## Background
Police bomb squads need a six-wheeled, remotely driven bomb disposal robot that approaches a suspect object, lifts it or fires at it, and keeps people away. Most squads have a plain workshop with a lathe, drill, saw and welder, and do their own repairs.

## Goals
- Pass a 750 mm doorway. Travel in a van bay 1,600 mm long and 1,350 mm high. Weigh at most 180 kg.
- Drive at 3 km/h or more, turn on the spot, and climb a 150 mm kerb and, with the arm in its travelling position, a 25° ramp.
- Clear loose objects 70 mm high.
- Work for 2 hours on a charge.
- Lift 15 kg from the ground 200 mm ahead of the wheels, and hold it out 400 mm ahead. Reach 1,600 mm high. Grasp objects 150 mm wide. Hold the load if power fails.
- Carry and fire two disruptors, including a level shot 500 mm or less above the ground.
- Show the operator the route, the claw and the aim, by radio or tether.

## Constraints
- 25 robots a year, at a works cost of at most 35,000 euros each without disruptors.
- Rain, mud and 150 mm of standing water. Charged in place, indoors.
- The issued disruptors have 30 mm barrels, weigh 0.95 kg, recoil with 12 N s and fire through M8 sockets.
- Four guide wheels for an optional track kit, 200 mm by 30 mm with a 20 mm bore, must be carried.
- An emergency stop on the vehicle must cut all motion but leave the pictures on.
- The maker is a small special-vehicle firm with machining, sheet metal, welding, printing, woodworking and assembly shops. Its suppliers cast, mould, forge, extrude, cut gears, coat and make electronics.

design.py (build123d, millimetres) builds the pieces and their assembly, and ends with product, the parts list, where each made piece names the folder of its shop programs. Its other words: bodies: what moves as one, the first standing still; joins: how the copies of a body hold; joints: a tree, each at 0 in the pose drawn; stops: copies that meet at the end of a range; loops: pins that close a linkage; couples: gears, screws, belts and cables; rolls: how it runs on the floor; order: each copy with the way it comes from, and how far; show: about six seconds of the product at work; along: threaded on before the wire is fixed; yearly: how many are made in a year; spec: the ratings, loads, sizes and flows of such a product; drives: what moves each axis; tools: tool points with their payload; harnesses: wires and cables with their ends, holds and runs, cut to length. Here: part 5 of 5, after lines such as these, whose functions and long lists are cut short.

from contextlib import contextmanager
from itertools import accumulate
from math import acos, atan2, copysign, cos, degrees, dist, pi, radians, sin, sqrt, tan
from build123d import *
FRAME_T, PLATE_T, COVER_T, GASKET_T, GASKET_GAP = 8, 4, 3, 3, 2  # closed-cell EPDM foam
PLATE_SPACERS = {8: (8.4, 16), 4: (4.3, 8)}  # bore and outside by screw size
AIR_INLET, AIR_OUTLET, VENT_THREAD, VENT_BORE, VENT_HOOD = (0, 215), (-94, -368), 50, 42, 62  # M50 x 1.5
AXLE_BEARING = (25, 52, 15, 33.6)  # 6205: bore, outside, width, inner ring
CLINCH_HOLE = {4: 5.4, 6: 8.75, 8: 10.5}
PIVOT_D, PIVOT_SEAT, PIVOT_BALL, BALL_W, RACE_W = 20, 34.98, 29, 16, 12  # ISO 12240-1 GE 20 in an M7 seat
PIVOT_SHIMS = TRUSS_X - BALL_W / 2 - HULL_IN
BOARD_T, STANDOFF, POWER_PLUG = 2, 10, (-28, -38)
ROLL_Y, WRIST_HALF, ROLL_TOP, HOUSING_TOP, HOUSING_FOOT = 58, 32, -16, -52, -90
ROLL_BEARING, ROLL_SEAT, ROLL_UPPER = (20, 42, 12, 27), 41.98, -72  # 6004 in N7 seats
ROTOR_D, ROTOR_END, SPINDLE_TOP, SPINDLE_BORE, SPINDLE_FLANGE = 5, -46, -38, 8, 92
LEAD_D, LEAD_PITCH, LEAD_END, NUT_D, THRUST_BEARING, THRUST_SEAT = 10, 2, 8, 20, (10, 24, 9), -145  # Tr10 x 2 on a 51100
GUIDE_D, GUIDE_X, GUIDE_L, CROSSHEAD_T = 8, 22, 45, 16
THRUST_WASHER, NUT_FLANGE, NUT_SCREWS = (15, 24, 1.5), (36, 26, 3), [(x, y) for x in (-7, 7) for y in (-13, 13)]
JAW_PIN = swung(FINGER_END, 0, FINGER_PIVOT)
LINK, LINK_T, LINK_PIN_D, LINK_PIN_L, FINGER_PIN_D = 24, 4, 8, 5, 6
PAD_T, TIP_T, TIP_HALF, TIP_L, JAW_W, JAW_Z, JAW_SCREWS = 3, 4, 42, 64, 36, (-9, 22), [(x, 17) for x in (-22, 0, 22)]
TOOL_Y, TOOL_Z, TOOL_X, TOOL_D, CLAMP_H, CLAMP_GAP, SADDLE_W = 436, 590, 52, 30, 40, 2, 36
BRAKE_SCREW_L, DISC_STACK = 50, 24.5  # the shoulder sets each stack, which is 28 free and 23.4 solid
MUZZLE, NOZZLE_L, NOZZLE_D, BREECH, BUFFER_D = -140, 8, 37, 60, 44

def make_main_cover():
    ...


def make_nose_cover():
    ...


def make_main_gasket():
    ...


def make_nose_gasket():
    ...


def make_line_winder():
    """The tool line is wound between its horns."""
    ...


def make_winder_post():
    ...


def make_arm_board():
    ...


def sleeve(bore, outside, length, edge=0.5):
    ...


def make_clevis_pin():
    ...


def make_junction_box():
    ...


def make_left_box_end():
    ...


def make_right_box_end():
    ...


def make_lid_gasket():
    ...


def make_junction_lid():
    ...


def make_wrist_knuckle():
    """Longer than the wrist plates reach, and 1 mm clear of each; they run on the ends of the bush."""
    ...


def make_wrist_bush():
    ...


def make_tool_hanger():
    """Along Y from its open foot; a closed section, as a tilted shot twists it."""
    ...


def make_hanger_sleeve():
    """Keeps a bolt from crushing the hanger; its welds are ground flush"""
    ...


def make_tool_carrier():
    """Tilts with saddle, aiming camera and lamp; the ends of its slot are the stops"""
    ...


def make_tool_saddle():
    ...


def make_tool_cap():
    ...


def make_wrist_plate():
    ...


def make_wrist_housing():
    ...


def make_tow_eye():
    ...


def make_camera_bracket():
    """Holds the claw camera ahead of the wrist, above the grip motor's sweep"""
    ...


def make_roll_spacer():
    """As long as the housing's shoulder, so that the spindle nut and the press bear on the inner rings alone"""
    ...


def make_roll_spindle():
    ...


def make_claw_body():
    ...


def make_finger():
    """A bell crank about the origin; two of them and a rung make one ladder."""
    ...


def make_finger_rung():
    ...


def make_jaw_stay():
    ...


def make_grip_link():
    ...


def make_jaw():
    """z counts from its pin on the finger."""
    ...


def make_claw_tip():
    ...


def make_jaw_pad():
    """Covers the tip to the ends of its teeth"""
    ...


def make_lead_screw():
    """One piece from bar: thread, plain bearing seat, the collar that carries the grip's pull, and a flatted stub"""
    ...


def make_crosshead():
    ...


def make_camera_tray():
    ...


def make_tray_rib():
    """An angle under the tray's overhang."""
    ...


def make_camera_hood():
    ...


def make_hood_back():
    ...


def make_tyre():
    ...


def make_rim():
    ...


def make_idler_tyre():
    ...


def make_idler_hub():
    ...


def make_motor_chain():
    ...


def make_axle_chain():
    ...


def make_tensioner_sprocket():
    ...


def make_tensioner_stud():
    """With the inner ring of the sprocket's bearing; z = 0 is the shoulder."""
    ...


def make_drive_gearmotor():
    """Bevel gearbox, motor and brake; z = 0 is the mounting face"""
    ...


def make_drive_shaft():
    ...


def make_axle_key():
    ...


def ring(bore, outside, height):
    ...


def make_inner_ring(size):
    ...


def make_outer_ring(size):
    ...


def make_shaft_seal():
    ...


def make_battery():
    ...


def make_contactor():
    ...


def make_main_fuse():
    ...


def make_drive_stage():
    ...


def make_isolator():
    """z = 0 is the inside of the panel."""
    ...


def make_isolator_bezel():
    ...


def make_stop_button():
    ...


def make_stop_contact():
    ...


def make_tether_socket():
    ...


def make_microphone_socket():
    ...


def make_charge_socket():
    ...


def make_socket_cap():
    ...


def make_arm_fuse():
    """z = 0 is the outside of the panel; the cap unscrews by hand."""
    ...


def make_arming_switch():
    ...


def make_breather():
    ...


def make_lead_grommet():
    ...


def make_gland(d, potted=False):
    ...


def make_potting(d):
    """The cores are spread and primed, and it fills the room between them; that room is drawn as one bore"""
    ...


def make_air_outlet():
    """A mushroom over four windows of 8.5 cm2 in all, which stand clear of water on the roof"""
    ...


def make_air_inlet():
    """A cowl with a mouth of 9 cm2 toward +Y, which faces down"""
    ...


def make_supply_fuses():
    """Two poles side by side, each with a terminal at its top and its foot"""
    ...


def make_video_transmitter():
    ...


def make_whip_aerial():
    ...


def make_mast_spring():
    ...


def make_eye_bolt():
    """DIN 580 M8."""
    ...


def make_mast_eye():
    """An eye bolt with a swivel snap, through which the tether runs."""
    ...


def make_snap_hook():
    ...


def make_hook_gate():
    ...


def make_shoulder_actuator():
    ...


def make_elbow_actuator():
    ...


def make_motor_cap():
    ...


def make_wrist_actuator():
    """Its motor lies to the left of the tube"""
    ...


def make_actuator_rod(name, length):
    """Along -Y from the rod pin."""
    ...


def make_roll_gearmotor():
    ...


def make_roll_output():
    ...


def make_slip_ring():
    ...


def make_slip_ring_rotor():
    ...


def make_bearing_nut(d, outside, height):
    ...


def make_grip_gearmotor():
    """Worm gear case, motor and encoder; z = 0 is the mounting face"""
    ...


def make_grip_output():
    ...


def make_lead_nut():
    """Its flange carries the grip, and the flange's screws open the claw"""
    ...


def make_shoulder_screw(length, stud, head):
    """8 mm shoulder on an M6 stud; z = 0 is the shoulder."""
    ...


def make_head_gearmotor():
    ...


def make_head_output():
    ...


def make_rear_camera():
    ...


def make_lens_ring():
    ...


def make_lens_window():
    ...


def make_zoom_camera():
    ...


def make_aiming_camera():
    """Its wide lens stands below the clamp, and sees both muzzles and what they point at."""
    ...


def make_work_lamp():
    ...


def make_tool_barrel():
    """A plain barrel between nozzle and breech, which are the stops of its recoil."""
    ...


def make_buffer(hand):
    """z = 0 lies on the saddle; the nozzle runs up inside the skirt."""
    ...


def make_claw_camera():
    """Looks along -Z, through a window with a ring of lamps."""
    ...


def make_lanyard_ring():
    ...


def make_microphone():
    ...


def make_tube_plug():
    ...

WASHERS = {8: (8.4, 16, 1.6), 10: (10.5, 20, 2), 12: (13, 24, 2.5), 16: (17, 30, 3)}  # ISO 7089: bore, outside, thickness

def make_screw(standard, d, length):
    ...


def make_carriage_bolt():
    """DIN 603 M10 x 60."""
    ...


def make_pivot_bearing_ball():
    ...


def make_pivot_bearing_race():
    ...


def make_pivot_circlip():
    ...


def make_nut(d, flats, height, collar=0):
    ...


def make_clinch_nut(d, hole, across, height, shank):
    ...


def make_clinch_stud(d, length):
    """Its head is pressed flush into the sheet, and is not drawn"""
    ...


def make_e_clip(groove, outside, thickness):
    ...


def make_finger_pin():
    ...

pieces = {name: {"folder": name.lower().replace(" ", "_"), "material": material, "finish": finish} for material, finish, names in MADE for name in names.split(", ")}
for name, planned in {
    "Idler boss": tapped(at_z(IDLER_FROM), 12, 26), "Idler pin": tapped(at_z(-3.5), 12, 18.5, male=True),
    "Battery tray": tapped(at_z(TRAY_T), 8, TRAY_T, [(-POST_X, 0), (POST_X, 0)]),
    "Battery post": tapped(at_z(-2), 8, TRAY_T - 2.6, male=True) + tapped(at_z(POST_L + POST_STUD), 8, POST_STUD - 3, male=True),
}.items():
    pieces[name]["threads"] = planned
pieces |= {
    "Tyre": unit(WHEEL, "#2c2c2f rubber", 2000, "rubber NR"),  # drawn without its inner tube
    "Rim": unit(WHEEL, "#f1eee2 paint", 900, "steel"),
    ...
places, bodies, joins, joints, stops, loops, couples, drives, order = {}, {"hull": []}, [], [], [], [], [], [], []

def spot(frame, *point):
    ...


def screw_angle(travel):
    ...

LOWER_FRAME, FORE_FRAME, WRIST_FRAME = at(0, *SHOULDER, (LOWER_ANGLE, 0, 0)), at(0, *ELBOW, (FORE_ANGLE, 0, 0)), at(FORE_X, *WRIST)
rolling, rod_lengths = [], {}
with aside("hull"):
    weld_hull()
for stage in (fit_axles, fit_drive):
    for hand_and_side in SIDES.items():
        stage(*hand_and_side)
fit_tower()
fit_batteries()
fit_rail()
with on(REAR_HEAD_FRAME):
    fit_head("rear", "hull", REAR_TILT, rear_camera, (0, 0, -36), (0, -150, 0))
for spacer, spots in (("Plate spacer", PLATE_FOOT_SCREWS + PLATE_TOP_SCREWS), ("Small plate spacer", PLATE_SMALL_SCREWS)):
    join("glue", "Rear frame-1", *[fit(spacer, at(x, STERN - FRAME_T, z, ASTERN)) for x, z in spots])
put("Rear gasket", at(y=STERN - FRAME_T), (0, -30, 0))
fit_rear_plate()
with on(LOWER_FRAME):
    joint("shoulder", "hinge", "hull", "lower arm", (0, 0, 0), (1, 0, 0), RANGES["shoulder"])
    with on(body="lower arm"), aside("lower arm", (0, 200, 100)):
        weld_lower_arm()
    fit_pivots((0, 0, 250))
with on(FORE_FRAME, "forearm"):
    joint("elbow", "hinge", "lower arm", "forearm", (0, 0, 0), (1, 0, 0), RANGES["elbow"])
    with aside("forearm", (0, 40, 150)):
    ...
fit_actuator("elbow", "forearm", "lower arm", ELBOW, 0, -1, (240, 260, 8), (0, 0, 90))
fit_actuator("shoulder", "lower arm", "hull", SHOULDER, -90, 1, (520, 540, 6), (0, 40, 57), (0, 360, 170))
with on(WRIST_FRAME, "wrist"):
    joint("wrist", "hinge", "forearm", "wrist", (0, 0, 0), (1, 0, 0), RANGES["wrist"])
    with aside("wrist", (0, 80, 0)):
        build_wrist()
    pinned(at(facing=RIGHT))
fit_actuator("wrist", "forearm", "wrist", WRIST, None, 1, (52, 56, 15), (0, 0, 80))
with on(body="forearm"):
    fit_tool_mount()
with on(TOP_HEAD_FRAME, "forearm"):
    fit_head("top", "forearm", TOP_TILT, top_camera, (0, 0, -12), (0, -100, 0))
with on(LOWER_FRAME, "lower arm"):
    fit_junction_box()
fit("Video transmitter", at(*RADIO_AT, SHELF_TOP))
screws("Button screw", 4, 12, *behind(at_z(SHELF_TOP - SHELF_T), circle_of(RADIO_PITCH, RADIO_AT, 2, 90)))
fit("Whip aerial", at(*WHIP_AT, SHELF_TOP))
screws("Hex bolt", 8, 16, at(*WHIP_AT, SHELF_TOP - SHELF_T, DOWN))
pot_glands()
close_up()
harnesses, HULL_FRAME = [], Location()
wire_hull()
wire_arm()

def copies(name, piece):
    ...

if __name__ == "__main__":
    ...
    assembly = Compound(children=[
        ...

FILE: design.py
        *copies("Wrist knuckle", make_wrist_knuckle()),  # Wrist knuckle
        *copies("Wrist bush", make_wrist_bush()),  # Wrist bush
        *copies("Clevis pin", make_clevis_pin()),  # Clevis pin
        *copies("Wrist housing", make_wrist_housing()),  # Wrist housing
        *copies("Claw body", make_claw_body()),  # Claw body
        *copies("Crosshead", make_crosshead()),  # Crosshead
        *copies("Finger", make_finger()),  # Finger
        *copies("Finger rung", make_finger_rung()),  # Finger rung
        *copies("Jaw", make_jaw()),  # Jaw
        *copies("Jaw stay", make_jaw_stay()),  # Jaw stay
        *copies("Jaw pad", make_jaw_pad()),  # Jaw pad
        *copies("Claw tip", make_claw_tip()),  # Claw tip
        *copies("Grip link", make_grip_link()),  # Grip link
        *copies("Roll spindle", make_roll_spindle()),  # Roll spindle
        *copies("Roll spacer", make_roll_spacer()),  # Roll spacer
        *copies("Lead screw", make_lead_screw()),  # Lead screw
        *copies("Camera bracket", make_camera_bracket()),  # Camera bracket
        *copies("Tow eye", make_tow_eye()),  # Tow eye
        *copies("Wrist plate", make_wrist_plate()),  # Wrist plate
        *copies("Tool hanger", make_tool_hanger()),  # Tool hanger
        *copies("Hanger sleeve", make_hanger_sleeve()),  # Hanger sleeve
        *copies("Tool carrier", make_tool_carrier()),  # Tool carrier
        *copies("Tool saddle", make_tool_saddle()),  # Tool saddle
        *copies("Tool cap", make_tool_cap()),  # Tool cap
        *copies("Camera tray", make_camera_tray()),  # Camera tray
        *copies("Tray rib", make_tray_rib()),  # Tray rib
        *copies("Camera hood", make_camera_hood()),  # Camera hood
        *copies("Hood back", make_hood_back()),  # Hood back
        *copies("Junction box", make_junction_box()),  # Junction box
        *copies("Left box end", make_left_box_end()),  # Left box end
        *copies("Right box end", make_right_box_end()),  # Right box end
        *copies("Arm board", make_arm_board()),  # Arm board
        *copies("Main gasket", make_main_gasket()),  # Main gasket
        *copies("Main cover", make_main_cover()),  # Main cover
        *copies("Nose gasket", make_nose_gasket()),  # Nose gasket
        *copies("Nose cover", make_nose_cover()),  # Nose cover
        *copies("Winder post", make_winder_post()),  # Winder post
        *copies("Line winder", make_line_winder()),  # Line winder
        *copies("Junction lid", make_junction_lid()),  # Junction lid
        *copies("Lid gasket", make_lid_gasket()),  # Lid gasket
        *copies("Hull nut", make_clinch_nut(8, CLINCH_HOLE[8], 12.7, 5.5, 1.4)),  # Hull nut
        *copies("Axle bearing outer", make_outer_ring(AXLE_BEARING)),  # Axle bearing outer
        *copies("Axle bearing inner", make_inner_ring(AXLE_BEARING)),  # Axle bearing inner
        *copies("Shaft seal", make_shaft_seal()),  # Shaft seal
        *copies("Axle key", make_axle_key()),  # Axle key
        *copies("Drive gearmotor", make_drive_gearmotor()),  # Drive gearmotor
        *copies("Drive shaft", make_drive_shaft()),  # Drive shaft
        *copies("Motor chain", make_motor_chain()),  # Motor chain
        *copies("Axle chain", make_axle_chain()),  # Axle chain
        *copies("Tensioner sprocket", make_tensioner_sprocket()),  # Tensioner sprocket
        *copies("Tensioner stud", make_tensioner_stud()),  # Tensioner stud
        *copies("Wide washer", ring(8.4, 24, 2)),  # Wide washer
        *copies("Idler hub", make_idler_hub()),  # Idler hub
        *copies("Idler tyre", make_idler_tyre()),  # Idler tyre
        *copies("Tyre", make_tyre()),  # Tyre
        *copies("Rim", make_rim()),  # Rim
        *copies("Head gearmotor", make_head_gearmotor()),  # Head gearmotor
        *copies("Head output", make_head_output()),  # Head output
        *copies("Lead grommet", make_lead_grommet()),  # Lead grommet
        *copies("Rear camera", make_rear_camera()),  # Rear camera
        *copies("Lens ring", make_lens_ring()),  # Lens ring
        *copies("Lens window", make_lens_window()),  # Lens window
        *copies("Small gland", make_gland(12)),  # Small gland
        *copies("Potted gland", make_gland(12, potted=True)),  # Potted gland
        *copies("Small potting", make_potting(12)),  # Small potting
        *copies("Mast spring", make_mast_spring()),  # Mast spring
        *copies("Mast eye", make_mast_eye()),  # Mast eye
        *copies("Stop button", make_stop_button()),  # Stop button
        *copies("Stop contact", make_stop_contact()),  # Stop contact
        *copies("Large gland", make_gland(16, potted=True)),  # Large gland
        *copies("Large potting", make_potting(16)),  # Large potting
        *copies("Air inlet", make_air_inlet()),  # Air inlet
        *copies("Air outlet", make_air_outlet()),  # Air outlet
        *copies("Vent nut", make_nut(VENT_THREAD, 55, 5)),  # Vent nut
        *copies("Tether socket", make_tether_socket()),  # Tether socket
        *copies("Charge socket", make_charge_socket()),  # Charge socket
        *copies("Microphone socket", make_microphone_socket()),  # Microphone socket
        *copies("Socket cap", make_socket_cap()),  # Socket cap

        *copies("Arm fuse", make_arm_fuse()),  # Arm fuse
        *copies("Arming switch", make_arming_switch()),  # Arming switch
        *copies("Plate spacer", ring(*PLATE_SPACERS[8], GASKET_GAP)),  # Plate spacer
        *copies("Small plate spacer", ring(*PLATE_SPACERS[4], GASKET_GAP)),  # Small plate spacer
        *copies("Breather", make_breather()),  # Breather
        *copies("Battery", make_battery()),  # Battery
        *copies("Clinch nut", make_clinch_nut(4, CLINCH_HOLE[4], 7.9, 2, 0.9)),  # Clinch nut
        *copies("Main fuse", make_main_fuse()),  # Main fuse
        *copies("Supply fuses", make_supply_fuses()),  # Supply fuses
        *copies("Fuse stud", make_clinch_stud(4, 16)),  # Fuse stud
        *copies("Fuse nut", make_nut(4, 7, 3.2, 1.8)),  # Fuse nut
        *copies("Washer", ring(*WASHERS[8])),  # Washer
        *copies("Contactor", make_contactor()),  # Contactor
        *copies("Drive stage", make_drive_stage()),  # Drive stage
        *copies("Terminal nut", make_nut(6, 10, 5.2)),  # Terminal nut
        *copies("Isolator", make_isolator()),  # Isolator
        *copies("Isolator bezel", make_isolator_bezel()),  # Isolator bezel
        *copies("Standoff", ring(3, 4.2, STANDOFF)),  # Standoff
        *copies("Pivot nut", make_nut(16, 24, 14.8, 4.8)),  # Pivot nut
        *copies("Pivot washer", ring(*WASHERS[16])),  # Pivot washer
        *copies("Pivot shims", ring(PIVOT_D + 0.1, 28, PIVOT_SHIMS)),  # Pivot shims
        *copies("Pivot bearing race", make_pivot_bearing_race()),  # Pivot bearing race
        *copies("Pivot bearing ball", make_pivot_bearing_ball()),  # Pivot bearing ball
        *copies("Pivot circlip", make_pivot_circlip()),  # Pivot circlip
        *copies("Tube plug", make_tube_plug()),  # Tube plug
        *copies("Microphone", make_microphone()),  # Microphone
        *copies("Elbow actuator", make_elbow_actuator()),  # Elbow actuator
        *copies("Elbow rod", make_actuator_rod("elbow", rod_lengths["elbow"])),  # Elbow rod
        *copies("Elbow motor cap", make_motor_cap()),  # Elbow motor cap
        *copies("Clevis clip", make_e_clip(9, 18.5, 1.1)),  # Clevis clip
        *copies("Shoulder actuator", make_shoulder_actuator()),  # Shoulder actuator
        *copies("Shoulder rod", make_actuator_rod("shoulder", rod_lengths["shoulder"])),  # Shoulder rod
        *copies("Shoulder motor cap", make_motor_cap()),  # Shoulder motor cap
        *copies("Roll bearing outer", make_outer_ring(ROLL_BEARING)),  # Roll bearing outer
        *copies("Roll bearing inner", make_inner_ring(ROLL_BEARING)),  # Roll bearing inner
        *copies("Grip gearmotor", make_grip_gearmotor()),  # Grip gearmotor
        *copies("Grip output", make_grip_output()),  # Grip output
        *copies("Lead nut", make_lead_nut()),  # Lead nut
        *copies("Thrust bearing seat", ring(THRUST_BEARING[0] + 1, THRUST_BEARING[1], 5.95)),  # Thrust bearing seat
        *copies("Thrust bearing ring", ring(THRUST_BEARING[0], THRUST_BEARING[1] - 0.4, THRUST_BEARING[2] - 6)),  # Thrust bearing ring
        *copies("Thrust washer", ring(*THRUST_WASHER)),  # Thrust washer
        *copies("Guide screw", make_shoulder_screw(GUIDE_L, 11, 5.5)),  # Guide screw
        *copies("Link screw", make_shoulder_screw(LINK_PIN_L, 7.5, 3)),  # Link screw
        *copies("Finger pin", make_finger_pin()),  # Finger pin
        *copies("Finger clip", make_e_clip(5, 11, 0.7)),  # Finger clip
        *copies("Spindle nut", make_bearing_nut(ROLL_BEARING[0], 32, 6)),  # Spindle nut
        *copies("Roll gearmotor", make_roll_gearmotor()),  # Roll gearmotor
        *copies("Roll output", make_roll_output()),  # Roll output
        *copies("Slip ring", make_slip_ring()),  # Slip ring
        *copies("Slip ring rotor", make_slip_ring_rotor()),  # Slip ring rotor
        *copies("Rotor sleeve", ring(ROTOR_D - 0.1, SPINDLE_BORE + 0.1, SPINDLE_TOP - ROTOR_END)),  # Rotor sleeve
        *copies("Lock nut", make_nut(8, 13, 6.8, 2.4)),  # Lock nut
        *copies("Wrist actuator", make_wrist_actuator()),  # Wrist actuator
        *copies("Wrist rod", make_actuator_rod("wrist", rod_lengths["wrist"])),  # Wrist rod
        *copies("Aiming camera", make_aiming_camera()),  # Aiming camera
        *copies("Work lamp", make_work_lamp()),  # Work lamp
        *copies("Tool barrel", make_tool_barrel()),  # Tool barrel
        *copies("Tool nozzle", sleeve(TOOL_D - 2, NOZZLE_D, NOZZLE_L, 1)),  # Tool nozzle
        *copies("Right buffer", make_buffer("right")),  # Right buffer
        *copies("Left buffer", make_buffer("left")),  # Left buffer
        *copies("Disc spring stack", ring(8.2, 16, DISC_STACK)),  # Disc spring stack
        *copies("Brake screw", make_shoulder_screw(BRAKE_SCREW_L, 11, 5.5)),  # Brake screw
        *copies("Tilt pivot bolt", make_screw("ISO4017", 12, 65)),  # Tilt pivot bolt
        *copies("Tilt pivot washer", ring(*WASHERS[12])),  # Tilt pivot washer
        *copies("Tilt lock bolt", make_carriage_bolt()),  # Tilt lock bolt
        *copies("Tilt lock washer", ring(*WASHERS[10])),  # Tilt lock washer
        *copies("Tilt lock nut", make_nut(10, 16, 8.4, 3)),  # Tilt lock nut
        *copies("Claw camera", make_claw_camera()),  # Claw camera
        *copies("Lanyard ring", make_lanyard_ring()),  # Lanyard ring
        *copies("Zoom camera", make_zoom_camera()),  # Zoom camera
        *copies("Zoom ring", make_lens_ring()),  # Zoom ring
        *copies("Zoom window", make_lens_window()),  # Zoom window
        *copies("Large gland nut", make_nut(16, 19, 3)),  # Large gland nut
        *copies("Small gland nut", make_nut(12, 15, 3)),  # Small gland nut
        *copies("Video transmitter", make_video_transmitter()),  # Video transmitter
        *copies("Whip aerial", make_whip_aerial()),  # Whip aerial
        *copies("Winder nut", make_clinch_nut(6, CLINCH_HOLE[6], 11, 4, 0.9)),  # Winder nut
        *copies("Eye bolt", make_eye_bolt()),  # Eye bolt
        *copies("Snap hook", make_snap_hook()),  # Snap hook
        *copies("Hook gate", make_hook_gate()),  # Hook gate
        *copies("Button screw M8x16 with thread lock", make_screw("ISO7380", 8, 16)),  # Button screw M8x16 with thread lock
        *copies("Hex bolt M10x20 with thread lock", make_screw("ISO4017", 10, 20)),  # Hex bolt M10x20 with thread lock
        *copies("Hex bolt M8x12 with thread lock", make_screw("ISO4017", 8, 12)),  # Hex bolt M8x12 with thread lock
        *copies("Button screw M4x12 with nylon patch", make_screw("ISO7380", 4, 12)),  # Button screw M4x12 with nylon patch
        *copies("Button screw M4x10 with nylon patch", make_screw("ISO7380", 4, 10)),  # Button screw M4x10 with nylon patch
        *copies("Hex bolt M10x16 with thread lock", make_screw("ISO4017", 10, 16)),  # Hex bolt M10x16 with thread lock
        *copies("Button screw M8x20 with thread lock", make_screw("ISO7380", 8, 20)),  # Button screw M8x20 with thread lock
        *copies("Button screw M6x12 with thread lock", make_screw("ISO7380", 6, 12)),  # Button screw M6x12 with thread lock
        *copies("Button screw M4x8 with nylon patch", make_screw("ISO7380", 4, 8)),  # Button screw M4x8 with nylon patch
        *copies("Button screw M3x8 with nylon patch", make_screw("ISO7380", 3, 8)),  # Button screw M3x8 with nylon patch
        *copies("Button screw M4x16 with nylon patch", make_screw("ISO7380", 4, 16)),  # Button screw M4x16 with nylon patch
        *copies("Countersunk screw M5x16 with thread lock", make_screw("ISO10642", 5, 16)),  # Countersunk screw M5x16 with thread lock
        *copies("Cap screw M4x40 with nylon patch", make_screw("ISO4762", 4, 40)),  # Cap screw M4x40 with nylon patch
        *copies("Hex bolt M8x55 with thread lock", make_screw("ISO4017", 8, 55)),  # Hex bolt M8x55 with thread lock
        *copies("Hex bolt M8x65 with thread lock", make_screw("ISO4017", 8, 65)),  # Hex bolt M8x65 with thread lock
        *copies("Button screw M6x20 with thread lock", make_screw("ISO7380", 6, 20)),  # Button screw M6x20 with thread lock
        *copies("Button screw M6x8 with thread lock", make_screw("ISO7380", 6, 8)),  # Button screw M6x8 with thread lock
        *copies("Hex bolt M8x16 with thread lock", make_screw("ISO4017", 8, 16)),  # Hex bolt M8x16 with thread lock
        *copies("Cap screw M6x45 with thread lock", make_screw("ISO4762", 6, 45)),  # Cap screw M6x45 with thread lock
        *copies("Hex bolt M8x25 with thread lock", make_screw("ISO4017", 8, 25)),  # Hex bolt M8x25 with thread lock
        *copies("Hex bolt M8x45 with thread lock", make_screw("ISO4017", 8, 45)),  # Hex bolt M8x45 with thread lock
        *copies("Button screw M6x16 with thread lock", make_screw("ISO7380", 6, 16)),  # Button screw M6x16 with thread lock
        *copies("Cap screw M4x30 with nylon patch", make_screw("ISO4762", 4, 30)),  # Cap screw M4x30 with nylon patch
        *copies("Hex bolt M8x30 with thread lock", make_screw("ISO4017", 8, 30)),  # Hex bolt M8x30 with thread lock
        *copies("Countersunk screw M6x20 with thread lock", make_screw("ISO10642", 6, 20)),  # Countersunk screw M6x20 with thread lock
        *copies("Countersunk screw M8x25 with thread lock", make_screw("ISO10642", 8, 25)),  # Countersunk screw M8x25 with thread lock
    ])

product = {
    "name": "Six-wheeled bomb disposal robot",
    "yearly": 25,
    "pieces": pieces,
    "bodies": bodies,
    "joins": joins,
    "joints": joints,
    "stops": stops,
    "loops": loops,
    "couples": couples,
    "drives": drives,
    "rolls": {"along": [0, 1, 0], "wheels": rolling},
    "tools": [{"on": "Claw body-1", "at": spot(WRIST_FRAME, 0, ROLL_Y, JAW_PIN[1] - TIP_L / 4), "payload_kg": 15}],
    "order": order,
    "harnesses": harnesses,
    "show": [
        {"move": {"roll": 400, "elbow": 30, "wrist": 20, "top pan": 40, "rear pan": -30}, "seconds": 1.5},
        {"move": {"shoulder": -28, "elbow": 28, "wrist": 0, "grip screw": screw_angle(24), "roll": 400, "claw roll": 90, "top pan": 0, "top tilt": -8}, "seconds": 1.6},
        {"move": {"grip screw": screw_angle(6)}, "seconds": 0.6},
        {"move": {"shoulder": 20, "elbow": 25, "wrist": 30, "top tilt": 15, "rear pan": 0, "rear tilt": 15}, "seconds": 1.8},
        {"move": {"roll": 0, "claw roll": 0}, "seconds": 1.2},
    ],
    "spec": {"grams": 161000, "volts": 24, "run_hours": 2, "use": "vehicle, outdoor", "size": [None, None, 1215]},  # the mass is an estimate
}
